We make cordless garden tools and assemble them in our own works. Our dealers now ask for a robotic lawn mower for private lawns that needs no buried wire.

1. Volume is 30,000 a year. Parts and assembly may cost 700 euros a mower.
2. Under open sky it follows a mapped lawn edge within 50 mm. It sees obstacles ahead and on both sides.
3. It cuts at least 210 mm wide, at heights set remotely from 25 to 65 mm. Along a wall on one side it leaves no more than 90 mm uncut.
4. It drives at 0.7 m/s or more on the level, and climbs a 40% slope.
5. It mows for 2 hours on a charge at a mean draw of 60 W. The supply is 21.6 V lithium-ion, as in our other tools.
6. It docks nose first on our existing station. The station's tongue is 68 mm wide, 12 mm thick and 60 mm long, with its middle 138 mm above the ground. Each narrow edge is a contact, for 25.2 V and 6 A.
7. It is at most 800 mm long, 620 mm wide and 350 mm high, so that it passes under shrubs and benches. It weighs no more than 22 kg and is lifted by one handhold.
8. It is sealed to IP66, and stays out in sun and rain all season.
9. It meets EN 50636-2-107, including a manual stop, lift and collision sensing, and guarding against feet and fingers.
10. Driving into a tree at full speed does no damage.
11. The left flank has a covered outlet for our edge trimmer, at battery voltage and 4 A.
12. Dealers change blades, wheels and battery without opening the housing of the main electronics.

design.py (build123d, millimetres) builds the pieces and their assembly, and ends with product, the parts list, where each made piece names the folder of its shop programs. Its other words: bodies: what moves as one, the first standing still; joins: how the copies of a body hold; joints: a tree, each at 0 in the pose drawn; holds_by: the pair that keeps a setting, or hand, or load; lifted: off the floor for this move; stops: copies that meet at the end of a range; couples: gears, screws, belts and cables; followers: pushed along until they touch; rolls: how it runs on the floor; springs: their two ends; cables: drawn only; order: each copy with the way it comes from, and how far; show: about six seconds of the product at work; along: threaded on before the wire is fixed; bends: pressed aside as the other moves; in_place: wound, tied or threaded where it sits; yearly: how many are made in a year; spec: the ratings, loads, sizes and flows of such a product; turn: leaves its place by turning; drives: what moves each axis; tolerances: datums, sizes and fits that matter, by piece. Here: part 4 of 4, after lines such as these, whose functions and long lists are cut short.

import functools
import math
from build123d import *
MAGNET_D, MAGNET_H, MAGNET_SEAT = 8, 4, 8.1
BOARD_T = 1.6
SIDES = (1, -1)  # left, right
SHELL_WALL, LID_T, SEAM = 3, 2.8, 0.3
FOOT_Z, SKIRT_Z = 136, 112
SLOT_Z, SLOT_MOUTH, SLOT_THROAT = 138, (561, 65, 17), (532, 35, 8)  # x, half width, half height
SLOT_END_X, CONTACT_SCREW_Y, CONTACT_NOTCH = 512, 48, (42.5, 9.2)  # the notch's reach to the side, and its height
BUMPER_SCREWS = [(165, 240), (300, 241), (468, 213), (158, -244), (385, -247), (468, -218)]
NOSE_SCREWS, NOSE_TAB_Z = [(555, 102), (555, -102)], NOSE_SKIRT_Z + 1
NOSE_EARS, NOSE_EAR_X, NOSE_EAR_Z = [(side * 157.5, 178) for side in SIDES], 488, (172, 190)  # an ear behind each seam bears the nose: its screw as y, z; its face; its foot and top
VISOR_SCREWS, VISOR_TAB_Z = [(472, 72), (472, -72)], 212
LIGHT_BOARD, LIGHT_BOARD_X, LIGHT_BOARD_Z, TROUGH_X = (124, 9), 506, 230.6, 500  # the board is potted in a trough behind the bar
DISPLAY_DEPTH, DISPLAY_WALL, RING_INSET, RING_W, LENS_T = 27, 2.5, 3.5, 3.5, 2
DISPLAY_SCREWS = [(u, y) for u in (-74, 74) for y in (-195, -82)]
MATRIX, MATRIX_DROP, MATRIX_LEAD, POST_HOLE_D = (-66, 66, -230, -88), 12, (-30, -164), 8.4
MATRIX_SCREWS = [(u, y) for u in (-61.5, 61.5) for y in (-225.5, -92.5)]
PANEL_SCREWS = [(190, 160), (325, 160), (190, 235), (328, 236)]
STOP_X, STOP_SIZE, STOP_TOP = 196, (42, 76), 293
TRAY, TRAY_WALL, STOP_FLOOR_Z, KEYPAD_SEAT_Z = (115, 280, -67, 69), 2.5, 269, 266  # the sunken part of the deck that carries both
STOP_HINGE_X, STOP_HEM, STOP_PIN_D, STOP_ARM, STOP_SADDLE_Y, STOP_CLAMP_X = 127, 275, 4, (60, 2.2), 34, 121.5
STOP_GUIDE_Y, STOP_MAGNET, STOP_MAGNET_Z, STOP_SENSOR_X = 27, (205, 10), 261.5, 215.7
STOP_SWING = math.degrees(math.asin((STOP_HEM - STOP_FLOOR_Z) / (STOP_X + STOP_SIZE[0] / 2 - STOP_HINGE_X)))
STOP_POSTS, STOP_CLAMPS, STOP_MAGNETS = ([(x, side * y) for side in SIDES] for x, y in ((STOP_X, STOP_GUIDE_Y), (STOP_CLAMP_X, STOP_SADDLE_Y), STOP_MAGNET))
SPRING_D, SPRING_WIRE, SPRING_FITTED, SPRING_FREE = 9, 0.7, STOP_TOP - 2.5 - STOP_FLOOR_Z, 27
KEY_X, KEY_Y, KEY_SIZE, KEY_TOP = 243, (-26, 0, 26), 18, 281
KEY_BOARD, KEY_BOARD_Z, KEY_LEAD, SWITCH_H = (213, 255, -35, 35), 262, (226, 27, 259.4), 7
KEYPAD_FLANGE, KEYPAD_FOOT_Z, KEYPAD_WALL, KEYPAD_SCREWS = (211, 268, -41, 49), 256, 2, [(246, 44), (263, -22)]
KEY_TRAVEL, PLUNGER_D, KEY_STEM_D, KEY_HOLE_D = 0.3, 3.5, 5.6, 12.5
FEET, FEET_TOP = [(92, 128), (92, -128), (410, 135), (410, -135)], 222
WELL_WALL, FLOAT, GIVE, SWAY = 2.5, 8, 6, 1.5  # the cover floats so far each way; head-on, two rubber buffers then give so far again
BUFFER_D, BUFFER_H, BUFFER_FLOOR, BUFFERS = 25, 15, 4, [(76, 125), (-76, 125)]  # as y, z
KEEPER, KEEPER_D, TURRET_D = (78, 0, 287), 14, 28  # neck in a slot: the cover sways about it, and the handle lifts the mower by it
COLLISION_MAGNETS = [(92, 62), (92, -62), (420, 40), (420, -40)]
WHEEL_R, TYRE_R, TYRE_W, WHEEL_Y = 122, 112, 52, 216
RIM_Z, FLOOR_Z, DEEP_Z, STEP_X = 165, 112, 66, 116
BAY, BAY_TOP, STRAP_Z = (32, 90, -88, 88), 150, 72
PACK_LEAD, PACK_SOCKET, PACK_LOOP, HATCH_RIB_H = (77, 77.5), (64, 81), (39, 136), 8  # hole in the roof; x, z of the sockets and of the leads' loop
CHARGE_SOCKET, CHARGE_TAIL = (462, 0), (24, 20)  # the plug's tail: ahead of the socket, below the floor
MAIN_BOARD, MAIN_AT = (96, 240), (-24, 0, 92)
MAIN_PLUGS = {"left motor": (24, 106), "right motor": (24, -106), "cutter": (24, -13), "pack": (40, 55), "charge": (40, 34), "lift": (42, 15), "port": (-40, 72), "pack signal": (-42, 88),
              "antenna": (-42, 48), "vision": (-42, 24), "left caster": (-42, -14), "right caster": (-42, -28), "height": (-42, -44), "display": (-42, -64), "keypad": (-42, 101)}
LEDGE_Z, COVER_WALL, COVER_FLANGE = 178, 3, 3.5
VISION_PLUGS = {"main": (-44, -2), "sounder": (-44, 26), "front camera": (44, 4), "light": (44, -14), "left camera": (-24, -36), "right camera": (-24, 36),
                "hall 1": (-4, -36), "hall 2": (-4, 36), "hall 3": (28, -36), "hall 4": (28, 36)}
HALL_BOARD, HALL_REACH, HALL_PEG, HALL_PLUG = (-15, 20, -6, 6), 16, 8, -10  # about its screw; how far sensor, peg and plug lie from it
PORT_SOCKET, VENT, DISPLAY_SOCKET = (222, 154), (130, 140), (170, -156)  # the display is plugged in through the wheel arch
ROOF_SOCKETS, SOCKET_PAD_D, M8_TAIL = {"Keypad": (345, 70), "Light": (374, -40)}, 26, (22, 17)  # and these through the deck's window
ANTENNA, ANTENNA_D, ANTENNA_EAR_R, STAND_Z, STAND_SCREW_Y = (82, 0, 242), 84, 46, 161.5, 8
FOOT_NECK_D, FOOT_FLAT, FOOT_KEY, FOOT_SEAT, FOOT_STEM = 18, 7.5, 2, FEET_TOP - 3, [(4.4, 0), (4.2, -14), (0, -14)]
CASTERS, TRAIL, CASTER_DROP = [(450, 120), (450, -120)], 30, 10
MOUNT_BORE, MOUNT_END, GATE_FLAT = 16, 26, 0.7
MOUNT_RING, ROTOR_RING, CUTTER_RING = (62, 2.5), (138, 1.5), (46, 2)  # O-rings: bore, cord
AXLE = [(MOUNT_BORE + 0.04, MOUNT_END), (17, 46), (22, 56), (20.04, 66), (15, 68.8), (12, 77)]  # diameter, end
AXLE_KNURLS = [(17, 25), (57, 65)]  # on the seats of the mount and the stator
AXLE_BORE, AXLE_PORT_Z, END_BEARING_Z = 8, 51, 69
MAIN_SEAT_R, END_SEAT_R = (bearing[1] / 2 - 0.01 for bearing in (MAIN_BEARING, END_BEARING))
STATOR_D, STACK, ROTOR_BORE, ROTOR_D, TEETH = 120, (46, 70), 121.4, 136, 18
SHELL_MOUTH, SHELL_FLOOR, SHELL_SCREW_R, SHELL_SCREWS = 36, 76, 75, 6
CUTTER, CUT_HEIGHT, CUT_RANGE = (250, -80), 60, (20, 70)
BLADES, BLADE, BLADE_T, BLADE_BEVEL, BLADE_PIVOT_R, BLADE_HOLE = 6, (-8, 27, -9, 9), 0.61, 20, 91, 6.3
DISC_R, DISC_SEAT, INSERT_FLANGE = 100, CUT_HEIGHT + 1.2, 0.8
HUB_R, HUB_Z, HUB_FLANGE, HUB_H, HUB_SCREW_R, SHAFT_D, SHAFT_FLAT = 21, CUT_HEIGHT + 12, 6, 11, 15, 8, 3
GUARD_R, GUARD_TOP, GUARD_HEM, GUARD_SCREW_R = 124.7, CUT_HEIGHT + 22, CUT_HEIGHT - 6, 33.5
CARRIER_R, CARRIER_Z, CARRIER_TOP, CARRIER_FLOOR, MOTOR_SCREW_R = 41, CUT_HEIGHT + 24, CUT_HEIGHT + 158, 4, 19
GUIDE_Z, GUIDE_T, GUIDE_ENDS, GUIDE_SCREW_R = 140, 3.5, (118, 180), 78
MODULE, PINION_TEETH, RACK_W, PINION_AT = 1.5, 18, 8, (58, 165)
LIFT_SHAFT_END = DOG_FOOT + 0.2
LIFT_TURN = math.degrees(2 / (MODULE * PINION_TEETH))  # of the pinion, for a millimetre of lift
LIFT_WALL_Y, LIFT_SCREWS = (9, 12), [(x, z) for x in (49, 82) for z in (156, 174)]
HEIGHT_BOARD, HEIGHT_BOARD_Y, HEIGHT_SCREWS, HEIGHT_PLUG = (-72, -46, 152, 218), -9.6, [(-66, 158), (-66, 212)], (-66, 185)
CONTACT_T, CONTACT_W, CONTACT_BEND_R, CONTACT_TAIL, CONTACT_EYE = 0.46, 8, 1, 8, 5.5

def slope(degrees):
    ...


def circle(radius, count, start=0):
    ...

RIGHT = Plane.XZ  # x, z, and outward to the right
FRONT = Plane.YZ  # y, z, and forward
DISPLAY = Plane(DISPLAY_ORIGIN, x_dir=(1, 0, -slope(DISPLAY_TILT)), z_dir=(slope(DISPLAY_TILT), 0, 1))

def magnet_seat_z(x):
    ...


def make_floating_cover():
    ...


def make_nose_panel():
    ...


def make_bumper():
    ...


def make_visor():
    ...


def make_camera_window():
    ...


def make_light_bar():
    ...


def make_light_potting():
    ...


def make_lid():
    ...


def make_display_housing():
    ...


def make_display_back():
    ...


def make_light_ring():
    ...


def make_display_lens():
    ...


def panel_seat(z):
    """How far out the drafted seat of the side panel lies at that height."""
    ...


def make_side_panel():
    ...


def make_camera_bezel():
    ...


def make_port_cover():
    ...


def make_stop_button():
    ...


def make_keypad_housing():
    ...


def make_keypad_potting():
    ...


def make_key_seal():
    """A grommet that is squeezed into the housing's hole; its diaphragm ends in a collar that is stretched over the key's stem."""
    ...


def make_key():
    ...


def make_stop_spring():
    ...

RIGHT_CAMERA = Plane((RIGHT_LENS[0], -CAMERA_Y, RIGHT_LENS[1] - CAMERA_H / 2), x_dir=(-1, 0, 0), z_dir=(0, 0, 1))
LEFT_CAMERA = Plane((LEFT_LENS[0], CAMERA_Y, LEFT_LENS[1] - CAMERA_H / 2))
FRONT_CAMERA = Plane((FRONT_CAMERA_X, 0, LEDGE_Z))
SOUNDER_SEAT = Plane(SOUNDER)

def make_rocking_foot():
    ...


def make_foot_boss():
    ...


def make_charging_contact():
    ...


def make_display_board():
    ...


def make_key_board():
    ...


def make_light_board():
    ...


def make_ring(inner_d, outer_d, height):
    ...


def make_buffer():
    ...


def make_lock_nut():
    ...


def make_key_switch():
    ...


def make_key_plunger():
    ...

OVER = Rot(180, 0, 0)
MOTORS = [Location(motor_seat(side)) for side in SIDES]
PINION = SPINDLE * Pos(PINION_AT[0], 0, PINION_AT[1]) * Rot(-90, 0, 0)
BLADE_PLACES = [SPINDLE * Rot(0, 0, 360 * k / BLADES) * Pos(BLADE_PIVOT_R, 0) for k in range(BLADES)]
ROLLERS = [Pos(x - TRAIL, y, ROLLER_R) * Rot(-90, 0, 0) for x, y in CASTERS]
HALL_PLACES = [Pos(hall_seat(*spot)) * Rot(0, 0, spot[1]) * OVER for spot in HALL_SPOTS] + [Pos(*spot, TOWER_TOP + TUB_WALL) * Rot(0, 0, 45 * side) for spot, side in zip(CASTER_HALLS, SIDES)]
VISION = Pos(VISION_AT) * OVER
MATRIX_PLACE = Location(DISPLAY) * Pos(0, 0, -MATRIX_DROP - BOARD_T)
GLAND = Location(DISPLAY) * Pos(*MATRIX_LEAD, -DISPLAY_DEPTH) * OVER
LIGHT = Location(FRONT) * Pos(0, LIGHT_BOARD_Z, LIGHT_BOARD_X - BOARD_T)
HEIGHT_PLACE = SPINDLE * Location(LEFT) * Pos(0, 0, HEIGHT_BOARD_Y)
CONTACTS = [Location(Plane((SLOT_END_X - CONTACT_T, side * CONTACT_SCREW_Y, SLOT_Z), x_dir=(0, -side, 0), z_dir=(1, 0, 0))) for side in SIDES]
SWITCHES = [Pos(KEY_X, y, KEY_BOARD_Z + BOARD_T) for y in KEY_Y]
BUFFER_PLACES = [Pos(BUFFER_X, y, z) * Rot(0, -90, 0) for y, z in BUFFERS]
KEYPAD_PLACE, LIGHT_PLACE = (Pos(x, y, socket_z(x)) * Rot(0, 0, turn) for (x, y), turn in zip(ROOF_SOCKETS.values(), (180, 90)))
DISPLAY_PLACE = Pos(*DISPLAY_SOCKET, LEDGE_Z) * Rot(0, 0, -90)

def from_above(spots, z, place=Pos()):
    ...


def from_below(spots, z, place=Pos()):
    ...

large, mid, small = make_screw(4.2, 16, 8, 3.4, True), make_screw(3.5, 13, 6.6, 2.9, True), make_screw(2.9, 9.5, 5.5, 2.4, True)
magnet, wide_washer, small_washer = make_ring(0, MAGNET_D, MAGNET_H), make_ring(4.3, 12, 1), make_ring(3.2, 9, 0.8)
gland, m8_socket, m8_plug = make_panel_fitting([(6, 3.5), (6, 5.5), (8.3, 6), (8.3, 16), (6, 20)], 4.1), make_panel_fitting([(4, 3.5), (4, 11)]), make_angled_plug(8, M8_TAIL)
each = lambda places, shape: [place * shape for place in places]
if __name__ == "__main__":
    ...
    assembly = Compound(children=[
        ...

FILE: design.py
        # Floating cover
        *each(from_above(FEET, FOOT_SEAT), make_rocking_foot()),  # Rocking foot
        *each(from_above(FEET, FOOT_SEAT), make_foot_boss()),  # Foot boss
        Location() * make_floating_cover(),  # Floating cover-1
        *each(from_above(FEET, FEET_TOP + WELL_WALL), large),  # Cover screw
        Pos(KEEPER) * make_ring(4.3, 20, 1.25),  # Keeper washer-1
        Pos(KEEPER) * Pos(0, 0, 1.25) * large,  # Keeper screw-1
        *each([Pos(x, y, magnet_seat_z(x) + 2) for x, y in COLLISION_MAGNETS], magnet),  # Collision magnet
        Location() * make_nose_panel(),  # Nose panel-1
        *each(from_below(NOSE_EARS, NOSE_EAR_X - SHELL_WALL, Location(FRONT)), mid),  # Nose screw
        *each(CONTACTS, make_charging_contact()),  # Charging contact
        *each([place * OVER for place in CONTACTS], small),  # Contact screw
        *each(BUFFER_PLACES, make_buffer()),  # Buffer
        *each([place * Pos(0, 0, BUFFER_FLOOR) for place in BUFFER_PLACES], mid),  # Buffer screw
        Location() * make_bumper(),  # Bumper-1
        *each(from_below(BUMPER_SCREWS, SKIRT_Z) + from_below(NOSE_SCREWS, NOSE_TAB_Z), mid),  # Bumper screw
        Location() * make_visor(),  # Visor-1
        *each(from_below(VISOR_SCREWS, VISOR_TAB_Z), mid),  # Visor screw
        Location() * make_camera_window(),  # Camera window-1
        Location() * make_light_bar(),  # Light bar-1
        LIGHT * make_light_board(),  # Light board-1
        Location() * make_light_potting(),  # Light potting-1
        Location() * make_side_panel(),  # Side panel-1
        *each([Location(RIGHT) * Pos(x, z, panel_seat(z) - SHELL_WALL - 0.03) * OVER for x, z in PANEL_SCREWS], mid),  # Panel screw
        Location() * make_camera_bezel(),  # Camera bezel-1
        Location() * make_port_cover(),  # Port cover-1
        Location(DISPLAY) * make_display_housing(),  # Display housing-1
        Location(DISPLAY) * make_light_ring(),  # Light ring-1
        Location(DISPLAY) * make_display_lens(),  # Display lens-1
        MATRIX_PLACE * make_display_board(),  # Display board-1
        *each(from_below(MATRIX_SCREWS, 0, MATRIX_PLACE), small),  # Display board screw
        Location(DISPLAY) * make_display_back(),  # Display back-1
        GLAND * gland,  # Cable gland-1
        GLAND * Pos(0, 0, -DISPLAY_WALL - 6) * make_lock_nut(),  # Gland nut-1
        *each(from_below(DISPLAY_SCREWS, -DISPLAY_DEPTH - SHELL_WALL, Location(DISPLAY)), mid),  # Display screw
        Location() * make_lid(),  # Lid-1
        *each([Pos(KEY_X, y) for y in KEY_Y], make_key()),  # Key
        Pos(0, 0, KEY_BOARD_Z) * make_key_board(),  # Key board-1
        *each(SWITCHES, make_key_switch()),  # Key switch
        *each(SWITCHES, make_key_plunger()),  # Key plunger
        Location() * make_keypad_housing(),  # Keypad housing-1
        Location() * make_keypad_potting(),  # Keypad potting-1
        *each([Pos(KEY_X, y, STOP_FLOOR_Z) for y in KEY_Y], make_key_seal()),  # Key seal
        *each(from_above(KEYPAD_SCREWS, KEYPAD_SEAT_Z + KEYPAD_WALL), small),  # Keypad screw
        Pos(STOP_X, 0) * make_stop_button(),  # Stop button-1
        *each(from_above(STOP_MAGNETS, STOP_MAGNET_Z), magnet),  # Stop magnet
        *each(from_above(STOP_POSTS, STOP_FLOOR_Z), make_stop_spring()),  # Stop spring
        *each(from_below(STOP_POSTS, STOP_FLOOR_Z - TRAY_WALL), small_washer),  # Stop washer
        *each(from_below(STOP_POSTS, STOP_FLOOR_Z - TRAY_WALL - 0.8), small),  # Stop screw
        *each(from_above(STOP_CLAMPS, STOP_HEM + 2.2), small_washer),  # Hinge washer
        *each(from_above(STOP_CLAMPS, STOP_HEM + 3), small),  # Hinge screw
    ])


# ---------------------------------------------------------------- product

UP, DOWN, AHEAD, ASTERN, TO_LEFT, TO_RIGHT = [0, 0, 1], [0, 0, -1], [1, 0, 0], [-1, 0, 0], [0, 1, 0], [0, -1, 0]
DISPLAY_UP, DISPLAY_DOWN = list(DISPLAY.z_dir), list(-DISPLAY.z_dir)
GREY, BLACK, GLOSS, ORANGE, WHITE = "#565c68 plastic", "#242527 plastic", "#111214 plastic", "#ff5c16 plastic", "white plastic"
HAND, KEYS = {1: "left", 2: "right"}, {1: "home", 2: "confirm", 3: "start"}


def copies(name, count, batch=1):
    """The names of count copies; with batch, of the second, third ... such set."""
    return [f"{name}-{count * (batch - 1) + k}" for k in range(1, count + 1)]


def one(k, *names):
    return [f"{name}-{k}" for name in names]


def put(names, way=None, travel=30):
    step = {"put": [names] if isinstance(names, str) else names}
    return {**step, "from": way, "travel": travel} if way else step


def made(name, material, finish, **more):
    return {name: {"folder": name.lower().replace(" ", "_"), "material": material, "finish": finish, **more}}


def bought(what, *names, **more):
    return {name: {"bought": what, **more} for name in names}


def tapped(d, pitch, start, end, male=False):
    return {"male": male, "d": d, "pitch": pitch, "from": list(start), "to": list(end)}


def spot_of(place, x=0, y=0, z=0):
    return [round(v, 2) for v in (place * Pos(x, y, z)).position]


def cable(d, colour, *corners):
    """A run with round corners. A corner is on the chassis unless a body's name leads it; "slack" corners only steer a free span."""
    bodies, points = zip(*((c[0], Vector(c[1:])) if isinstance(c[0], str) else ("chassis", Vector(c)) for c in corners))
    ways = [(b - a).normalized() for a, b in zip(points, points[1:])]
    through = [(bodies[0], points[0], ways[0])]
    for body, point, come, go in zip(bodies[1:], points[1:], ways, ways[1:]):
        reach = 3.2 * d * slope(come.get_angle(go) / 2)
        if body != "slack":
            through += [(body, point - come * reach, come), (body, point + go * reach, go)] if reach > 0.5 else [(body, point, go)]
    through.append((bodies[-1], points[-1], ways[-1]))
    return {"d": d, "finish": f"{colour} rubber", "through": [[body, [round(v, 2) for v in point], [round(v, 3) for v in way]] for body, point, way in through]}


def main_plug(name, z, dy=0):
    """Out of that socket of the main board, and up to z."""
    x, y = MAIN_AT[0] + MAIN_PLUGS[name][0], MAIN_PLUGS[name][1] + dy
    return (x, y, MAIN_AT[2] + BOARD_T + 3), (x, y, z)


def vision_plug(name, z):
    """From z up into that socket of the vision board."""
    x, y, socket = spot_of(VISION, *VISION_PLUGS[name], BOARD_T + 3)
    return (x, y, z), (x, y, socket)


def hall_plug(k, z):
    """Out of the socket of Hall board k, and on to z."""
    x, y, socket = spot_of(HALL_PLACES[k - 1], HALL_PLUG, 0, BOARD_T + 2.5)
    return (x, y, socket), (x, y, z)


def plug_tail(place, length):
    """Out of an angled plug, and straight on."""
    return [tuple(spot_of(place, M8_TAIL[0] + ahead, 0, M8_TAIL[1])) for ahead in (0, length)]


def seat_lead(seat, z):
    return tuple(seat.origin), (seat.origin.X, seat.origin.Y, z)


def hub_motor_cables(k):
    """Three phase cores of 1.5 mm2 and the Hall lead, side by side through the axle."""
    runs = []
    for colour, d, dx, dy, dz in (("yellow", 2.2, -2.25, 0, 0), ("green", 2.2, 0, 0, 0), ("blue", 2.2, 2.25, 0, 0), ("grey", 2.4, 0, 2.3, 2.2)):
        bend = [spot_of(MOTORS[k - 1], dx, y, AXLE_PORT_Z + dz) for y in (dy, -35)]
        runs.append(cable(d, colour, *((bend[0][0], y, z) for _, y, z in main_plug(f"{HAND[k]} motor", bend[0][2], -dy * SIDES[k - 1])), *bend))
    return runs


def pack_lead(colour, plug, pin, dy):
    """The loop beside the pack pays out 40 mm: the plugs go in while the sockets still stand outside the bay."""
    x, y, z = PACK_LEAD[0], PACK_LEAD[1] + dy, BAY_TOP + 16
    return cable(2.8, colour, *main_plug(plug, z, pin), (x, y, z), (x, y, PACK_LOOP[1]), (PACK_LOOP[0], y, PACK_LOOP[1]), (PACK_LOOP[0], y, PACK_SOCKET[1]), (PACK_SOCKET[0], y, PACK_SOCKET[1]))


def charge_leads(colour, side):
    """One core from the main board to the socket, and on from the plug to its contact."""
    x, y, tail = CHARGE_SOCKET[0], 1.3 * side, side * (CONTACT_SCREW_Y + CONTACT_EYE)
    inside = [*main_plug("charge", 160, 2 * side), (105, 34 + y, 160), (150, 34 + y, 140), (400 + y, 34 + y, 140), (425 + y, y, 140), (x, y, 140), (x, y, FLOOR_Z + 10)]
    start = (x + CHARGE_TAIL[0], y, FLOOR_Z - CHARGE_TAIL[1])
    eye = SLOT_END_X - CONTACT_T - 1.2
    outside = [start, ("slack", 503, y, start[2]), ("slack", eye, tail, start[2]), ("cover", eye, tail, 120), ("cover", eye, tail, SLOT_Z)]
    return [cable(2.4, colour, *corners) for corners in (inside, outside)]


def hub_motor_steps(k, out, inward):
    """Stator and mount are pressed on while the axle's far end is still free to bear on the press; the shell closes the motor last."""
    rings = lambda bearing: one(k, f"{bearing} bearing inner ring", f"{bearing} bearing outer ring")
    return [
        {"group": f"rotor {k}", "steps": [put(f"Rotor shell-{k}"), put(rings("End"), inward, 50), put(f"Hub rotor-{k}", inward, 45)]},
        {"group": f"rotor lid {k}", "steps": [put(f"Rotor lid-{k}"), put(f"Shaft seal-{k}", inward, 15), put(rings("Main"), out, 15), put(f"Rotor O-ring-{k}", out, 15)]},
        {"group": f"hub motor {k}", "steps": [
            put(f"Motor axle-{k}"), put(f"Lead bush-{k}", DOWN, 12), put(f"Hub stator-{k}", out, 45), put(f"@rotor lid {k}", inward, 55), put(f"Motor mount-{k}", inward, 35),
            put(f"@rotor {k}", out, 50), put(copies("Rotor screw", SHELL_SCREWS, k), inward, 15), put(f"Motor O-ring-{k}", inward, 12)]},
        put(f"@hub motor {k}", out, 40), put(copies("Motor washer", 4, k), inward, 8), put(copies("Motor screw", 4, k), inward, 16)]


def caster_steps(k):
    near, far = 2 * k - 1, 2 * k
    rings = ("Roller bearing inner ring", "Roller bearing outer ring")
    return [
        {"group": f"caster {k}", "steps": [put(f"Caster stem-{k}"), put(f"Stem pin-{k}", DOWN, 15), put(f"Thrust pin-{k}", TO_RIGHT, 22), put(f"Thrust washer-{k}", UP, 45),
                                           put(f"Caster bush-{k}", UP, 45), put(f"Magnet holder-{k}", UP, 12), put(f"Holder screw-{k}", UP, 20), put(f"Ring magnet-{k}", UP, 12)]},
        put(f"@caster {k}", DOWN, 55), put(copies("Bush screw", 2, k), DOWN, 15),
        {"group": f"roller {k}", "steps": [put(f"Roller half-{near}"), put(f"Roller half-{far}", TO_RIGHT, 10), put(one(near, *rings), TO_LEFT, 15), put(one(far, *rings), TO_RIGHT, 15)]},
        put(f"Roller spacer-{k}", TO_RIGHT, 40), put(f"@roller {k}", TO_RIGHT, 48), put(f"Roller washer-{k}", TO_RIGHT, 10), put(f"Roller screw-{k}", TO_RIGHT, 15)]


def wheel_steps(k, out):
    # The tread is injected round the wheel in its mould
    return [{"group": f"wheel {k}", "steps": [put(f"Wheel-{k}"), {"put": [f"Tread-{k}"], "in_place": "poured"}]}, put(f"@wheel {k}", out, 70),
            put(copies("Wheel washer", 3, k), out, 15), put(copies("Wheel screw", 3, k), out, 20), put(f"Wheel cap-{k}", out, 20)]


M12_THREAD = [tapped(12, 1.5, (0, 0, 0), (0, 0, -10), True)]
CUTTER_FACE = CARRIER_Z + CARRIER_FLOOR
LIFT_DOWN, LIFT_UP = (height - CUT_HEIGHT for height in CUT_RANGE)
PINION_RANGE = [LIFT_DOWN * LIFT_TURN, LIFT_UP * LIFT_TURN]
HUB_MOTOR = "frameless outer-rotor BLDC hub motor 24 V 120 W, 6.5 N m, with Hall sensor encoder"
CUTTER_MOTOR = "sealed BLDC motor 24 V 100 W, 3000 rpm, with Hall sensor encoder"
LIFT_MOTOR = "self-locking worm gear motor 24 V 3 W, 6 rpm, 1.5 N m, with encoder and suppression capacitor"
CHARGING_CONNECTOR = "IP67 two-pole M12 connector 12 A: panel socket with sealing ring, and angled plug"

product = {
    "name": "Robotic lawn mower",
    "yearly": 30000,
    "pieces": {
        **made("Base tub", "PP-GF30", BLACK), **made("Upper cover", "PC-ABS", BLACK), **made("Battery hatch", "PP-GF30", BLACK),
        **made("Perimeter seal", "silicone", "red rubber"), **made("Hatch seal", "silicone", "red rubber"), **made("Battery strap", "stainless steel 304", "stainless steel"),
        **made("Antenna stand", "PC-ABS", "grey plastic"), **made("Rocking foot", "rubber EPDM", "black rubber"), **made("Foot boss", "PA6", WHITE),
        **made("Floating cover", "ASA", GREY), **made("Nose panel", "ASA", GREY), **made("Port cover", "ASA", GREY), **made("Rear panel", "ASA", GREY),
        **made("Left fender", "ASA", GREY), **made("Right fender", "ASA", GREY), **made("Bumper", "ASA", ORANGE), **made("Lid", "ASA", "#434447 plastic"),
        **made("Visor", "PC", BLACK), **made("Camera window", "PC", "clear"), **made("Light bar", "PC", "#c4c6c8 plastic"),
        **made("Side panel", "PC", GLOSS), **made("Camera bezel", "ASA", GLOSS), **made("Display housing", "PC", GLOSS), **made("Light ring", "PC", "#1f3cff plastic"), **made("Display lens", "PC", "#1b1c20 plastic"),
        **made("Display back", "PC", BLACK), **made("Keypad housing", "ASA", BLACK), **made("Key seal", "silicone", "black rubber"),
        **made("Stop button", "ASA", "#f0282d plastic"), **made("Key", "ASA", BLACK), **made("Stop spring", "stainless steel 304", "stainless steel"),
        **made("Charging contact", "phosphor bronze", "nickel", flexible=True),
        **made("Wheel", "PP", GLOSS), **made("Tread", "TPE", "#ff5c16 rubber"), **made("Wheel cap", "ASA", BLACK),
        **made("Motor mount", "aluminium A380", "aluminium"), **made("Motor axle", "stainless steel 303", "stainless steel"),
        **made("Rotor shell", "aluminium A380", "black paint"), **made("Rotor lid", "aluminium A380", "black paint"),
        **made("Caster stem", "stainless steel 304", "stainless steel"), **made("Caster bush", "acetal (POM)", BLACK), **made("Magnet holder", "acetal (POM)", WHITE), **made("Roller half", "PP", BLACK),
        **made("Lift guide", "acetal (POM)", WHITE), **made("Motor carrier", "PBT-GF30", "#4a4d52 plastic"), **made("Lift pinion", "acetal (POM)", WHITE), **made("Lift dog", "PBT-GF30", BLACK),
        **made("Cutter boot", "rubber EPDM", "black rubber"), **made("Cutter guard", "PP", BLACK), **made("Skid plate", "stainless steel 304", "stainless steel"),
        **made("Cutter hub", "sintered stainless steel", "stainless steel"), **made("Cutter disc", "PA6-GF30", "#3a3c40 plastic"),
        **made("Blade", "stainless steel 420", "stainless steel"), **made("Blade screw", "stainless steel 304", "stainless steel", threads=[tapped(4, 0.7, (0, 0, -0.7), (0, 0, -8), True)]),
        **{name: piece for board_name in ("Main", "Vision", "Display", "Key", "Hall", "Height", "Light") for name, piece in made(f"{board_name} board", "FR4", "green").items()},
        **bought(HUB_MOTOR, "Hub stator", finish="copper", material="electrical steel M270-35A", grams=1330),
        **bought(HUB_MOTOR, "Hub rotor", finish="steel", material="steel", grams=580),
        **bought(CUTTER_MOTOR, "Cutter motor", finish="aluminium", material="aluminium", grams=900, threads=[tapped(4, 0.7, (x, y, CUTTER_FACE), (x, y, CUTTER_FACE + 8)) for x, y in circle(MOTOR_SCREW_R, 4)]),
        **bought(CUTTER_MOTOR, "Cutter motor shaft", finish="stainless steel", material="stainless steel", grams=19, threads=[tapped(4, 0.7, (0, 0, HUB_Z + 0.3), (0, 0, HUB_Z + 12.3))]),
        **bought(LIFT_MOTOR, "Lift motor", finish="zinc steel", material="zinc", grams=175, threads=[tapped(3, 0.5, (x, LIFT_WALL_Y[1], z), (x, LIFT_WALL_Y[1] + 7, z)) for x, z in LIFT_SCREWS]),
        **bought(LIFT_MOTOR, "Lift motor shaft", finish="steel", material="steel", grams=6, threads=[tapped(3, 0.5, (0, 0, LIFT_SHAFT_END), (0, 0, LIFT_SHAFT_END + 9))]),
        **bought("lithium-ion battery pack 21.6 V 6 Ah with protection board, thermistor, and power and signal sockets", "Battery pack", finish="#28456e plastic", material="ABS", grams=1200),
        **bought("three-band GNSS RTK antenna 3.3 V", "Satellite antenna", finish="#e6dcc3 plastic", material="ASA", grams=130),
        **bought("sealed wide-angle colour camera module 5 V, with gasket", "Side camera", finish=GLOSS, material="aluminium", grams=55),
        **bought("sealed colour and time-of-flight camera module 5 V, with gasket", "Front camera", finish=GLOSS, material="aluminium", grams=150),
        **bought("sealed piezo alarm sounder 5 V, with gasket", "Alarm sounder", finish=BLACK, material="ABS", grams=18),
        **bought("sealed tactile switch 6 x 6 x 7", "Key switch", "Key plunger", finish=BLACK, material="PA6"),
        **bought("IP68 cable gland M12 x 1.5 with sealing ring", "Cable gland", finish="grey plastic", material="PA6", grams=5, threads=M12_THREAD),
        **bought(CHARGING_CONNECTOR, "Charging socket", finish="nickel", material="brass", grams=16, threads=[*M12_THREAD, tapped(12, 1, (0, 0, 4.5), (0, 0, 11), True)]),
        **bought(CHARGING_CONNECTOR, "Charging plug", finish=BLACK, material="PA6", grams=12, threads=[tapped(12, 1, (0, 0, 4.5), (0, 0, 11))]),
        **{name: piece for lead, poles in (("Keypad", 8), ("Light", 3), ("Display", 4)) for what in [f"keyed IP67 M8 connector, {poles} poles: panel socket M12 x 1.5 with sealing ring, and angled plug"] for name, piece in {
            **bought(what, f"{lead} socket", finish="nickel", material="brass", grams=11, threads=[*M12_THREAD, tapped(8, 1, (0, 0, 4.5), (0, 0, 11), True)]),
            **bought(what, f"{lead} plug", finish=BLACK, material="PA6", grams=6, threads=[tapped(8, 1, (0, 0, 4.5), (0, 0, 11))])}.items()},
        **bought("two-part polyurethane potting resin", "Keypad potting", "Light potting", finish=BLACK, material="resin"),
        **bought("rubber buffer 25 x 15, 60 Shore A, with a steel washer in its floor", "Buffer", finish="black rubber", material="rubber NR"),
        **bought("IP67 three-pole panel socket M12 x 1.5, 24 V 4 A, with sealing ring and cap", "Trimmer socket", finish="nickel", material="brass", grams=22, threads=M12_THREAD),
        **bought("PTFE membrane vent M12 x 1.5 with sealing ring", "Pressure vent", finish="grey plastic", material="PA6", grams=3, threads=M12_THREAD),
        **bought("ISO4035 M12x1.5", "Lock nut", "Gland nut"),
        **bought("BEARING 6003", "Main bearing inner ring", "Main bearing outer ring"), **bought("BEARING 6001", "End bearing inner ring", "End bearing outer ring"),  # both of the sealed kind, 2RS
        **bought("sealed stainless ball bearing R6-2RS, 3/8 x 7/8 x 9/32 inch", "Roller bearing inner ring", "Roller bearing outer ring", finish="steel", material="stainless steel"),
        **bought("radial shaft seal 17 x 30 x 6 NBR", "Shaft seal", finish="black rubber", material="rubber NBR", grams=5),
        **{f"{name} O-ring": {"bought": f"ORING {d}x{cord_d}"} for name, (d, cord_d) in (("Motor", MOUNT_RING), ("Rotor", ROTOR_RING), ("Cutter", CUTTER_RING))},
        **bought("flanged nylon bush 7 x 8 x 7", "Lead bush", finish=WHITE, material="PA6"),
        **bought("EPDM grommet moulded round the three battery leads", "Lead grommet", finish="black rubber", material="rubber EPDM"),
        **bought(f"MAGNET {MAGNET_D}x{MAGNET_H}", "Collision magnet", "Stop magnet", "Height magnet"),
        **bought("NdFeB ring magnet 18 x 10 x 4", "Ring magnet", finish="nickel", material="steel", grams=5),
        **bought("spring pin ISO 8752 2 x 14 A2", "Stem pin", finish="stainless steel", material="stainless steel 304"),
        **bought("spring pin ISO 8752 3 x 20 A2", "Thrust pin", finish="stainless steel", material="stainless steel 304"),
        **bought("ISO7089 M10", "Thrust washer", finish="stainless steel"),
        **bought("shim washer 9.7 x 13.5 x 1 A2", "Roller spacer", finish="stainless steel", material="stainless steel 304"),
        **bought("brass heat-set insert M4 x 8 with flange, 6.3 over the knurl, for a hole of 5.7", "Blade insert", finish="brass", material="brass", threads=[tapped(4, 0.7, (0, 0, -INSERT_FLANGE), (0, 0, -8))]),
        **bought("wide washer ISO 7093 M4 A2", "Roller washer", "Hub washer", finish="stainless steel", material="stainless steel 304"),
        **bought("wide washer ISO 7093 M5 A2", "Wheel washer", finish="stainless steel", material="stainless steel 304"),
        **bought("mudguard washer 4.3 x 20 x 1.25 A2", "Keeper washer", finish="stainless steel", material="stainless steel 304"),
        **bought("ISO7089 M5", "Motor washer", finish="stainless steel"),
        **bought("wide washer ISO 7093 M3 A2", "Stop washer", "Hinge washer", finish="stainless steel", material="stainless steel 304"),
        **bought("mudguard washer 3.2 x 12 x 1 A2", "Pinion washer", finish="stainless steel", material="stainless steel 304"),
        # The tapping screws have the narrow thread for plastics
        **bought("TAPPING 4.2x16", "Case screw", "Strap screw", "Hatch screw", "Guide screw", "Fender screw", "Tie screw", "Cover screw", "Keeper screw", finish="stainless steel"),
        **bought("TAPPING 3.5x13", "Main board screw", "Stand screw", "Bush screw", "Guard screw", "Skid screw", "Nose screw", "Bumper screw", "Visor screw", "Panel screw", "Display screw", "Buffer screw", finish="stainless steel"),
        **bought("TAPPING 2.9x9.5", "Vision board screw", "Hall board screw", "Antenna screw", "Sensor screw", "Height board screw", "Contact screw", "Display board screw", "Keypad screw", "Stop screw", "Hinge screw", finish="stainless steel"),
        # The machine screws below and the blade screws carry a locking patch (DIN 267-28), which their catalogue names leave out
        **bought("ISO4762 M5x12", "Motor screw", finish="stainless steel"),
        **bought("ISO7045 M5x10", "Wheel screw", finish="stainless steel"),
        **bought("ISO7045 M4x10", "Rotor screw", "Cutter motor screw", "Hub screw", finish="stainless steel"),
        **bought("ISO7045 M4x8", "Disc screw", "Roller screw", finish="stainless steel"),
        **bought("ISO4762 M4x10", "Holder screw", finish="stainless steel"),
        **bought("ISO7045 M3x8", "Lift motor screw", "Pinion screw", finish="stainless steel"),
    },
    "bodies": {
        "chassis": ["Base tub-1"],
        **{f"{hand} wheel": [*one(k, "Rotor shell", "Rotor lid", "Rotor O-ring", "Hub rotor", "Main bearing outer ring", "End bearing outer ring", "Shaft seal", "Wheel", "Tread", "Wheel cap"),
                             *copies("Rotor screw", SHELL_SCREWS, k), *copies("Wheel washer", 3, k), *copies("Wheel screw", 3, k)] for k, hand in HAND.items()},
        **{f"{hand} caster": [*one(k, "Caster stem", "Stem pin", "Thrust pin", "Thrust washer", "Roller spacer", "Magnet holder", "Ring magnet", "Holder screw", "Roller washer", "Roller screw"), *copies("Roller bearing inner ring", 2, k)] for k, hand in HAND.items()},
        **{f"{hand} roller": [*copies("Roller half", 2, k), *copies("Roller bearing outer ring", 2, k)] for k, hand in HAND.items()},
        "carrier": [*one(1, "Motor carrier", "Height magnet", "Cutter O-ring", "Cutter motor", "Cutter guard", "Skid plate"), *copies("Cutter motor screw", 4), *copies("Guard screw", 4), *copies("Skid screw", 3)],
        "pinion": ["Lift pinion-1"], "dog": one(1, "Lift dog", "Lift motor shaft", "Pinion washer", "Pinion screw"),
        "disc": [*one(1, "Cutter disc", "Cutter motor shaft", "Cutter hub", "Hub washer", "Hub screw"), *copies("Disc screw", 3), *copies("Blade insert", BLADES), *copies("Blade screw", BLADES)],
        **{f"blade {k}": [f"Blade-{k}"] for k in range(1, BLADES + 1)},
        "cover": [*one(1, "Floating cover", "Nose panel", "Bumper", "Visor", "Camera window", "Light bar", "Light board", "Side panel", "Camera bezel", "Port cover", "Display housing", "Light ring", "Display lens", "Display board", "Lid", "Key board",
                       "Light potting", "Display back", "Cable gland", "Gland nut", "Keypad housing", "Keypad potting"),
                  *(copy for name, count in {"Rocking foot": 4, "Foot boss": 4, "Cover screw": 4, "Collision magnet": 4, "Charging contact": 2, "Contact screw": 2, "Nose screw": 2, "Bumper screw": 8, "Visor screw": 2, "Buffer": 2, "Buffer screw": 2, "Panel screw": 4,
                                             "Display board screw": 4, "Display screw": 4, "Key switch": 3, "Key seal": 3, "Keypad screw": 2, "Stop spring": 2, "Hinge washer": 2, "Hinge screw": 2}.items() for copy in copies(name, count))],
        **{f"{name} key": one(k, "Key", "Key plunger") for k, name in KEYS.items()},
        "stop button": ["Stop button-1", *copies("Stop magnet", 2), *copies("Stop washer", 2), *copies("Stop screw", 2)],
    },

    "joins": [
        # The hub bearings' inner rings are a transition fit on the axle, and the lead bush is pushed in by hand
        *([f"{a}-{k}", f"{b}-{k}", how] for k in HAND for a, b, how in (
            ("Motor axle", "Motor mount", "press"), ("Hub stator", "Motor axle", "press"), ("Main bearing inner ring", "Motor axle", "press"), ("End bearing inner ring", "Motor axle", "press"),
            ("Hub rotor", "Rotor shell", "glue"), ("Main bearing outer ring", "Rotor lid", "press"), ("End bearing outer ring", "Rotor shell", "press"), ("Shaft seal", "Rotor lid", "press"),
            ("Tread", "Wheel", "overmould"), ("Wheel cap", "Wheel", "snap"), ("Ring magnet", "Magnet holder", "press"), ("Stem pin", "Caster stem", "press"), ("Thrust pin", "Caster stem", "press"),
            ("Lead bush", "Motor axle", "press"))),
        *([*copies("Roller half", 2, k), "weld"] for k in HAND),
        *([f"Roller bearing outer ring-{k}", f"Roller half-{k}", "press"] for k in range(1, 5)),
        *([f"Roller bearing inner ring-{k}", f"Caster stem-{(k + 1) // 2}", "press"] for k in range(1, 5)),  # a push fit on the ground rod, with 0.2 of end float
        *([copy, "Cutter disc-1", "press"] for copy in copies("Blade insert", BLADES)),  # knurled, and melted in as they are pressed
        *([copy, "Floating cover-1", "glue"] for copy in copies("Collision magnet", 4)),
        *([copy, "Stop button-1", "glue"] for copy in copies("Stop magnet", 2)),
        *([copy, "Key board-1", "solder"] for copy in copies("Key switch", 3)),
        *([*one(k, "Key", "Key plunger"), "press"] for k in KEYS),
        *([*one(k, "Rocking foot", "Foot boss"), "overmould"] for k in range(1, 5)),
        ["Height magnet-1", "Motor carrier-1", "glue"], ["Lift dog-1", "Lift motor shaft-1", "press"],
        ["Camera window-1", "Visor-1", "glue"], ["Light bar-1", "Visor-1", "glue"], ["Camera bezel-1", "Floating cover-1", "glue"],
        ["Light ring-1", "Display housing-1", "glue"], ["Display lens-1", "Display housing-1", "glue"], ["Display back-1", "Display housing-1", "glue"],
        *([f"{potting} potting-1", other, "glue"] for potting, others in (("Keypad", ("Keypad housing-1", "Key board-1")), ("Light", ("Light bar-1", "Light board-1"))) for other in others),
        ["Port cover-1", "Floating cover-1", "snap"], ["Lid-1", "Floating cover-1", "snap"],
    ],
    "joints": [
        *({"name": f"{hand} wheel", "type": "hinge", "on": "chassis", "moves": f"{hand} wheel", "at": spot_of(MOTORS[k - 1], z=STACK[0]), "axis": TO_LEFT} for k, hand in HAND.items()),
        *({"name": f"{hand} caster", "type": "turn-slide", "on": "chassis", "moves": f"{hand} caster", "at": [*CASTERS[k - 1], FLOOR_Z + 10], "axis": UP, "range": [-CASTER_DROP, 0], "lifted": True} for k, hand in HAND.items()),
        *({"name": f"{hand} roller", "type": "hinge", "on": f"{hand} caster", "moves": f"{hand} roller", "at": spot_of(ROLLERS[k - 1]), "axis": TO_LEFT} for k, hand in HAND.items()),
        {"name": "cutter lift", "type": "slide", "on": "chassis", "moves": "carrier", "at": [*CUTTER, GUIDE_Z], "axis": UP, "range": [LIFT_DOWN, LIFT_UP]},
        {"name": "lift pinion", "type": "hinge", "on": "chassis", "moves": "pinion", "at": spot_of(PINION), "axis": TO_LEFT, "range": PINION_RANGE},
        {"name": "lift dog", "type": "hinge", "on": "chassis", "moves": "dog", "at": spot_of(PINION, z=18), "axis": TO_LEFT, "range": PINION_RANGE},
        {"name": "cutter spindle", "type": "hinge", "on": "carrier", "moves": "disc", "at": [*CUTTER, CUTTER_FACE + 8], "axis": UP},
        *({"name": f"blade {k}", "type": "hinge", "on": "disc", "moves": f"blade {k}", "at": spot_of(place, z=CUT_HEIGHT + 0.2), "axis": UP} for k, place in enumerate(BLADE_PLACES, 1)),
        {"name": "floating cover", "type": "turn-slide", "on": "chassis", "moves": "cover", "at": [*KEEPER[:2], KEEPER[2] - 1.5], "axis": AHEAD, "about": UP, "range": {"slide": [-FLOAT - GIVE, FLOAT], "turn": [-SWAY, SWAY]}},
        {"name": "stop button", "type": "hinge", "on": "cover", "moves": "stop button", "at": [STOP_HINGE_X, 0, STOP_HEM], "axis": TO_LEFT, "range": [0, STOP_SWING]},
        *({"name": f"{name} key", "type": "slide", "on": "cover", "moves": f"{name} key", "at": spot_of(SWITCHES[k - 1], z=3), "axis": UP, "range": [-KEY_TRAVEL, 0], "holds_by": one(k, "Key switch", "Key plunger")} for k, name in KEYS.items()),
    ],
    "stops": [
        {"joint": "cutter lift", "at": LIFT_DOWN, "between": ["Motor carrier-1", "Lift guide-1"]}, {"joint": "cutter lift", "at": LIFT_UP, "between": ["Cutter guard-1", "Base tub-1"]},
        *({"joint": f"{hand} caster.slide", "at": at, "between": one(k, part, "Caster bush")} for k, hand in HAND.items() for at, part in ((0, "Thrust washer"), (-CASTER_DROP, "Magnet holder"))),
        *({"joint": f"floating cover.{how}", "at": end, "between": ["Floating cover-1", "Upper cover-1"]} for how, end in (("slide", -FLOAT - GIVE), ("slide", FLOAT), ("turn", -SWAY), ("turn", SWAY))),
        {"joint": "stop button", "at": 0, "between": ["Stop washer-1", "Floating cover-1"]}, {"joint": "stop button", "at": STOP_SWING, "between": ["Stop button-1", "Keypad housing-1"]},
        *({"joint": f"{name} key", "at": at, "between": one(k, "Key plunger", "Key switch")} for k, name in KEYS.items() for at in (0, -KEY_TRAVEL)),
    ],
    "followers": [{"joint": "lift pinion", "between": ["Lift pinion-1", "Lift dog-1"], "toward": -1}],
    "bends": [[copy, "Base tub-1"] for copy in copies("Buffer", 2)],
    "couples": [{"follows": "cutter lift", "drive": "lift pinion", "ratio": 1 / LIFT_TURN, "between": ["Motor carrier-1", "Lift pinion-1"]}],
    "springs": [
        *({"copy": f"Stop spring-{k}", "from": ["cover", [*spot, STOP_FLOOR_Z]], "to": ["stop button", [*spot, STOP_FLOOR_Z + SPRING_FITTED]]} for k, spot in enumerate(STOP_POSTS, 1)),
        {"copy": "Cutter boot-1", "from": ["chassis", [*CUTTER, GUIDE_Z]], "to": ["carrier", [*CUTTER, GUARD_TOP]]},
        *({"copy": f"Rocking foot-{k}", "from": ["chassis", [*spot, LEDGE_Z]], "to": ["cover", [*spot, FOOT_SEAT]]} for k, spot in enumerate(FEET, 1)),
    ],
    "rolls": {"along": AHEAD, "wheels": [*([f"{hand} wheel", f"Tread-{k}"] for k, hand in HAND.items()), *([f"{hand} roller", *copies("Roller half", 2, k)] for k, hand in HAND.items())]},
    "drives": [
        *({"joint": f"{hand} wheel", "by": one(k, "Hub stator", "Hub rotor"), "rated": 6.5, "peak": 14, "speed": round(math.degrees(800 / WHEEL_R))} for k, hand in HAND.items()),
        {"joint": "cutter spindle", "by": one(1, "Cutter motor", "Cutter motor shaft"), "rated": 0.3, "peak": 0.7, "speed": 2800 * 6},
        {"joint": "lift dog", "by": one(1, "Lift motor", "Lift motor shaft"), "rated": 1.5, "peak": 2.5, "speed": 6 * 6},
    ],
    # Rails: pack 21.6 V, behind a 20 A fuse and the power latch on the main board, feeds the four bridges, the trimmer port (4 A fuse and a switch), 12 V for
    # the gate drivers and a 5 V 3 A converter; 5 V feeds the vision board and cameras, and through resetting fuses the display, light bar and sounder; each of
    # the three controllers has its own 3.3 V regulator, which also feeds its sensors. The confirm key or the station closes the latch, and a long press opens it.
    # The contacts charge the pack with 25.2 V 6 A through a 10 A fuse, a switch and a shunt; the controller measures the station's voltage and the current.
    # Motors: each hub motor and the cutter motor has a three-phase bridge on the main board, three cores of 1.5 mm2 for up to 12 A, and five for its Hall
    # encoder; the lift motor has an H-bridge and one lead with its encoder.
    # Sensors: a pitch sensor sits on the main board, to stop the disc when the tail is lifted;
    # caster and height Hall boards, antenna, keys and pack thermistor go to the main board; cameras and collision sensors go to the vision board.
    # Stop: two Hall sensors on the key board must each feel their magnet in the button. Both channels go to a gate on the main board; without either, the three
    # brushless bridges short their windings, which brakes wheels and disc, and lift bridge and trimmer port are off. There is no parking brake.
    "cables": [
        pack_lead("red", "pack", 2.5, 0), pack_lead("black", "pack", -2.5, -4), pack_lead("white", "pack signal", 0, 4),
        *charge_leads("red", 1), *charge_leads("black", -1), *hub_motor_cables(1), *hub_motor_cables(2),
        cable(6, "black", *main_plug("cutter", 160), (170, -22, 160), (215, 14, 160), ("slack", 250, 16, 160), ("slack", 250, 16, 226), ("carrier", CUTTER[0], -32, 226), ("carrier", *CUTTER, 226), ("carrier", *CUTTER, CUTTER_FACE + 80)),
        cable(3, "black", *main_plug("lift", 158), (50, 26, 158), (395, 26, 152), (400, -56, 169), (CUTTER[0] + PINION_AT[0] + 72, -56, 169)),
        cable(2.5, "grey", *main_plug("height", 166), (184, -44, 166), (184, -65, HEIGHT_PLUG[1]), spot_of(HEIGHT_PLACE, -HEIGHT_PLUG[0], HEIGHT_PLUG[1], BOARD_T + 3)),
        cable(2, "grey", *main_plug("left caster", 170), (30, 48, 170), (380, 60, 168), *reversed(hall_plug(5, 172.5))),
        cable(2, "grey", *main_plug("right caster", 168), (110, -34, 168), (150, 18, 148), (390, 18, 148), (412, -70, 172), *reversed(hall_plug(6, 172.5))),
        cable(3.5, "black", *main_plug("port", 140), (10, 125, 140), (110, 125, 140), (170, PORT_SOCKET[1], 145), (*PORT_SOCKET, 145), (*PORT_SOCKET, LEDGE_Z - 10)),
        cable(2.5, "black", *main_plug("antenna", 164), (115, 56, 164), (115, 56, 245), (ANTENNA[0] + 20.5, 35.5, 245)),
        cable(4.5, "black", *main_plug("vision", 166), (20, 40, 166), (260, 40, 166), *vision_plug("main", 166)),
        cable(4, "black", *main_plug("display", 145), (10, -112, 145), (115, DISPLAY_SOCKET[1], 150), (*DISPLAY_SOCKET, 150), spot_of(DISPLAY_PLACE, z=-10)),
        cable(4, "grey", *main_plug("keypad", 150), (20, 112, 150), (130, 104, 172), (*ROOF_SOCKETS["Keypad"], 176), spot_of(KEYPAD_PLACE, z=-10)),
        cable(3, "grey", *reversed(vision_plug("light", 184)), (*ROOF_SOCKETS["Light"], 184), spot_of(LIGHT_PLACE, z=-10)),
        # The floating cover's three leads lie in loops, which leave room for its travel and for plugging in
        cable(4, "black", *plug_tail(DISPLAY_PLACE, 30), ("slack", 217, -208, 195), *(("cover", *spot_of(GLAND, z=z)) for z in (52, 22, MATRIX_DROP + BOARD_T - DISPLAY_DEPTH))),
        cable(4, "black", *plug_tail(KEYPAD_PLACE, 16), ("slack", 285, 105, 255), ("cover", KEY_LEAD[0], 105, KEY_LEAD[2]), ("cover", *KEY_LEAD)),
        cable(3, "black", *plug_tail(LIGHT_PLACE, 30), ("slack", 415, 12, 244), ("slack", 440, -10, 240), ("cover", 470, 0, 236), ("cover", 488, 0, LIGHT_BOARD_Z), ("cover", *spot_of(LIGHT))),
        cable(3, "black", *seat_lead(FRONT_CAMERA, 164), *vision_plug("front camera", 164)),
        cable(3, "black", *seat_lead(LEFT_CAMERA, 162), *vision_plug("left camera", 162)),
        cable(3, "black", *seat_lead(RIGHT_CAMERA, 167), (325, -122, 167), (335, -95, 190), *vision_plug("right camera", 190)),
        cable(2, "red", *seat_lead(SOUNDER_SEAT, 196), *vision_plug("sounder", 196)),
        cable(2, "grey", *hall_plug(1, 220), (200, 72, 198), (320, 72, 198), *vision_plug("hall 1", 198)),
        cable(2, "grey", *hall_plug(2, 215), (175, -126, 196), (322, -127, 196), *vision_plug("hall 2", 196)),
        cable(2, "grey", *hall_plug(3, 194), *vision_plug("hall 3", 194)), cable(2, "grey", *hall_plug(4, 194), *vision_plug("hall 4", 194)),
    ],
    "order": [
        put("Base tub-1"), put("Charging socket-1", DOWN, 20), put("Lock nut-1", UP, 15),
        put(copies("Hall board", 2, 3), UP, 15), put(copies("Hall board screw", 2, 3), UP, 15),
        *caster_steps(1), *caster_steps(2),
        *hub_motor_steps(1, TO_LEFT, TO_RIGHT), *hub_motor_steps(2, TO_RIGHT, TO_LEFT),
        put("Main board-1", UP, 90), put(copies("Main board screw", 6), UP, 20), put("Lead grommet-1", UP, 15),
        {"group": "carrier", "steps": [put("Motor carrier-1"), put("Height magnet-1", TO_RIGHT, 10), put("Cutter O-ring-1", UP, 140), put(one(1, "Cutter motor", "Cutter motor shaft"), UP, 150), put(copies("Cutter motor screw", 4), DOWN, 15)]},
        {"group": "lift", "steps": [
            put("Lift guide-1"), put("Height board-1", TO_LEFT, 40), put(copies("Height board screw", 2), TO_LEFT, 15), put("@carrier", UP, 150),
            put(one(1, "Lift motor", "Lift motor shaft"), TO_LEFT, 45), put(copies("Lift motor screw", 4), TO_RIGHT, 12), put("Lift dog-1", TO_RIGHT, 20), put("Lift pinion-1", TO_RIGHT, 20),
            put("Pinion washer-1", TO_RIGHT, 8), put("Pinion screw-1", TO_RIGHT, 12)]},
        put("Cutter boot-1", UP, 60), put("@lift", UP, 95), put(copies("Guide screw", 6), UP, 20),
        put("Cutter guard-1", DOWN, 30), put(copies("Guard screw", 4), DOWN, 20), put("Cutter hub-1", DOWN, 20), put("Hub washer-1", DOWN, 10), put("Hub screw-1", DOWN, 15),
        {"group": "disc", "steps": [put("Cutter disc-1"), put(copies("Blade insert", BLADES), DOWN, 12), put(copies("Blade", BLADES), DOWN, 10), put(copies("Blade screw", BLADES), DOWN, 15)]},
        put("@disc", DOWN, 25), put(copies("Disc screw", 3), DOWN, 15), put("Skid plate-1", DOWN, 10), put(copies("Skid screw", 3), DOWN, 15),
        put("Antenna stand-1", UP, 20), put(copies("Stand screw", 2), UP, 90), put("Satellite antenna-1", UP, 15), put(copies("Antenna screw", 3), UP, 15),
        *({"group": f"foot {k}", "steps": [put(f"Foot boss-{k}"), put(f"Rocking foot-{k}", DOWN, 20)]} for k in range(1, 5)),  # the rubber is vulcanised onto the boss in its mould
        {"group": "upper cover", "steps": [
            put("Upper cover-1"), put(one(1, "Keypad socket", "Light socket", "Display socket", "Trimmer socket", "Pressure vent"), UP, 15), put(copies("Lock nut", 6)[1:], DOWN, 15),
            put(["Vision board-1", *copies("Hall board", 4)], DOWN, 100), put([*copies("Vision board screw", 4), *copies("Hall board screw", 4)], DOWN, 15),
            put([*copies("Side camera", 2), "Front camera-1", "Alarm sounder-1"], UP, 20), put(copies("Sensor screw", 12), UP, 15), *(put(f"@foot {k}", UP, 15) for k in range(1, 5))]},
        put("Perimeter seal-1", UP, 15), put("@upper cover", UP, 110), put(copies("Case screw", 14), UP, 20),
        {"group": "tail", "steps": [put("Rear panel-1"), put(["Left fender-1", "Right fender-1"], UP, 20), put(copies("Tie screw", 4), DOWN, 15)]},
        {"put": ["@tail"], "path": [[0, 0, 2], [-220, 0, 0]]}, put(copies("Fender screw", 4), UP, 20),
        {"group": "visor", "steps": [put("Visor-1"), put("Camera window-1", AHEAD, 15), put("Light bar-1", UP, 15), put("Light board-1", ASTERN, 15), {"put": ["Light potting-1"], "in_place": "poured"}]},
        {"group": "nose", "steps": [put("Nose panel-1"), put(copies("Charging contact", 2), ASTERN, 25), put(copies("Contact screw", 2), ASTERN, 15), put(copies("Buffer", 2), ASTERN, 15), put(copies("Buffer screw", 2), ASTERN, 25)]},
        # Each lead is drawn through its gland or wall and then soldered to its board; its plug stays outside
        {"group": "display back", "steps": [put("Display back-1"), put("Cable gland-1", DISPLAY_DOWN, 15), put("Gland nut-1", DISPLAY_UP, 15)]},
        {"group": "display", "steps": [
            put("Display housing-1"), put("Light ring-1", DISPLAY_UP, 15), put("Display lens-1", DISPLAY_UP, 10), put("Display board-1", DISPLAY_DOWN, 25), put(copies("Display board screw", 4), DISPLAY_DOWN, 15),
            put("@display back", DISPLAY_DOWN, 15)]},
        {"group": "stop button", "steps": [put("Stop button-1"), put(copies("Stop magnet", 2), DOWN, 10), put(copies("Stop spring", 2), DOWN, 30)]},
        {"group": "key board", "steps": [put("Key board-1"), *(put(one(k, "Key switch", "Key plunger"), UP, 10) for k in KEYS)]},
        {"group": "keypad", "steps": [put("Keypad housing-1"), put(copies("Key seal", 3), UP, 10), put("@key board", DOWN, 20), {"put": ["Keypad potting-1"], "in_place": "poured"}, put(copies("Key", 3), UP, 10)]},
        {"group": "floating cover", "steps": [
            put("Floating cover-1"), put(copies("Collision magnet", 4), UP, 40), put("Camera bezel-1", TO_LEFT, 25), put("@nose", AHEAD, 60), put(copies("Nose screw", 2), ASTERN, 15), put("Bumper-1", UP, 100), put(copies("Bumper screw", 8), DOWN, 15),
            put("@visor", AHEAD, 60), put(copies("Visor screw", 2), DOWN, 15), put("@display", DISPLAY_UP, 55), put(copies("Display screw", 4), DISPLAY_DOWN, 15),
            put("Side panel-1", TO_RIGHT, 50), put(copies("Panel screw", 4), TO_LEFT, 15), put("Port cover-1", TO_LEFT, 60),
            put("@keypad", UP, 35), put(copies("Keypad screw", 2), UP, 15), put("@stop button", UP, 40), put(copies("Stop washer", 2), DOWN, 10), put(copies("Stop screw", 2), DOWN, 15),
            put(copies("Hinge washer", 2), UP, 25), put(copies("Hinge screw", 2), UP, 30)]},
        # The cover comes down a little ahead of its place, where the buffers pass the case's flange
        {"put": ["@floating cover"], "path": [[0, 0, 8], [12, 0, 0], [0, 0, 212]]}, put(copies("Cover screw", 4), UP, 80), put("Keeper washer-1", UP, 25), put("Keeper screw-1", UP, 35), put("Charging plug-1", DOWN, 15),
        put(one(1, "Keypad plug", "Light plug"), UP, 80), {"put": ["Display plug-1"], "path": [[0, 0, 8], [0, -15, 0], [-60, 0, 0], [0, -105, 0]]}, put("Lid-1", UP, 70),
        *wheel_steps(1, TO_LEFT), *wheel_steps(2, TO_RIGHT),
        put("Battery pack-1", DOWN, 95), put("Battery strap-1", DOWN, 15), put(copies("Strap screw", 4), DOWN, 20),
        {"group": "hatch", "steps": [put("Battery hatch-1"), put("Pressure vent-2", DOWN, 15), put("Lock nut-7", UP, 15), put("Hatch seal-1", UP, 10)]}, put("@hatch", DOWN, 20), put(copies("Hatch screw", 5), DOWN, 20),
    ],
    "show": [
        {"move": {"lift dog": (LIFT_DOWN + 10) * LIFT_TURN}, "seconds": 1},
        {"move": {"roll": 450, "cutter spindle": -2160}, "seconds": 2, "steady": True},
        {"move": {"floating cover.slide": -FLOAT, "cutter spindle": -2520}, "seconds": 0.3},
        {"move": {"floating cover.slide": 0, "left caster.turn": 180, "right caster.turn": 180, "roll": 380, "cutter spindle": -3240}, "seconds": 0.7},
        {"move": {"roll": 0, "cutter spindle": -4680}, "seconds": 1.5, "steady": True},
        {"move": {"stop button": STOP_SWING, "lift dog": LIFT_UP * LIFT_TURN}, "seconds": 1},
    ],
    "tolerances": {
        "Motor axle": {"features": [{"at": [d / 2, 0, z], "size": "js6"} for d, z in ((AXLE[0][0], 6), (AXLE[1][0], SHELL_MOUTH + 5), (AXLE[3][0], AXLE_KNURLS[1][0] - 0.5), (AXLE[5][0], END_BEARING_Z + 4))]},
        "Motor mount": {"features": [{"at": [MOUNT_BORE / 2, 0, 10], "size": "H7"}]},
        "Rotor lid": {"features": [{"at": [MAIN_SEAT_R, 0, SHELL_MOUTH + 5], "size": "JS6"}]},
        "Rotor shell": {"features": [{"at": [END_SEAT_R, 0, END_BEARING_Z + 4], "size": "JS6"}]},
    },
    "spec": {"size": [698, 550, 307], "grams": 19600, "volts": 21.6, "watts": 60, "ip": 66, "run_hours": 2, "use": "outdoor"},
}
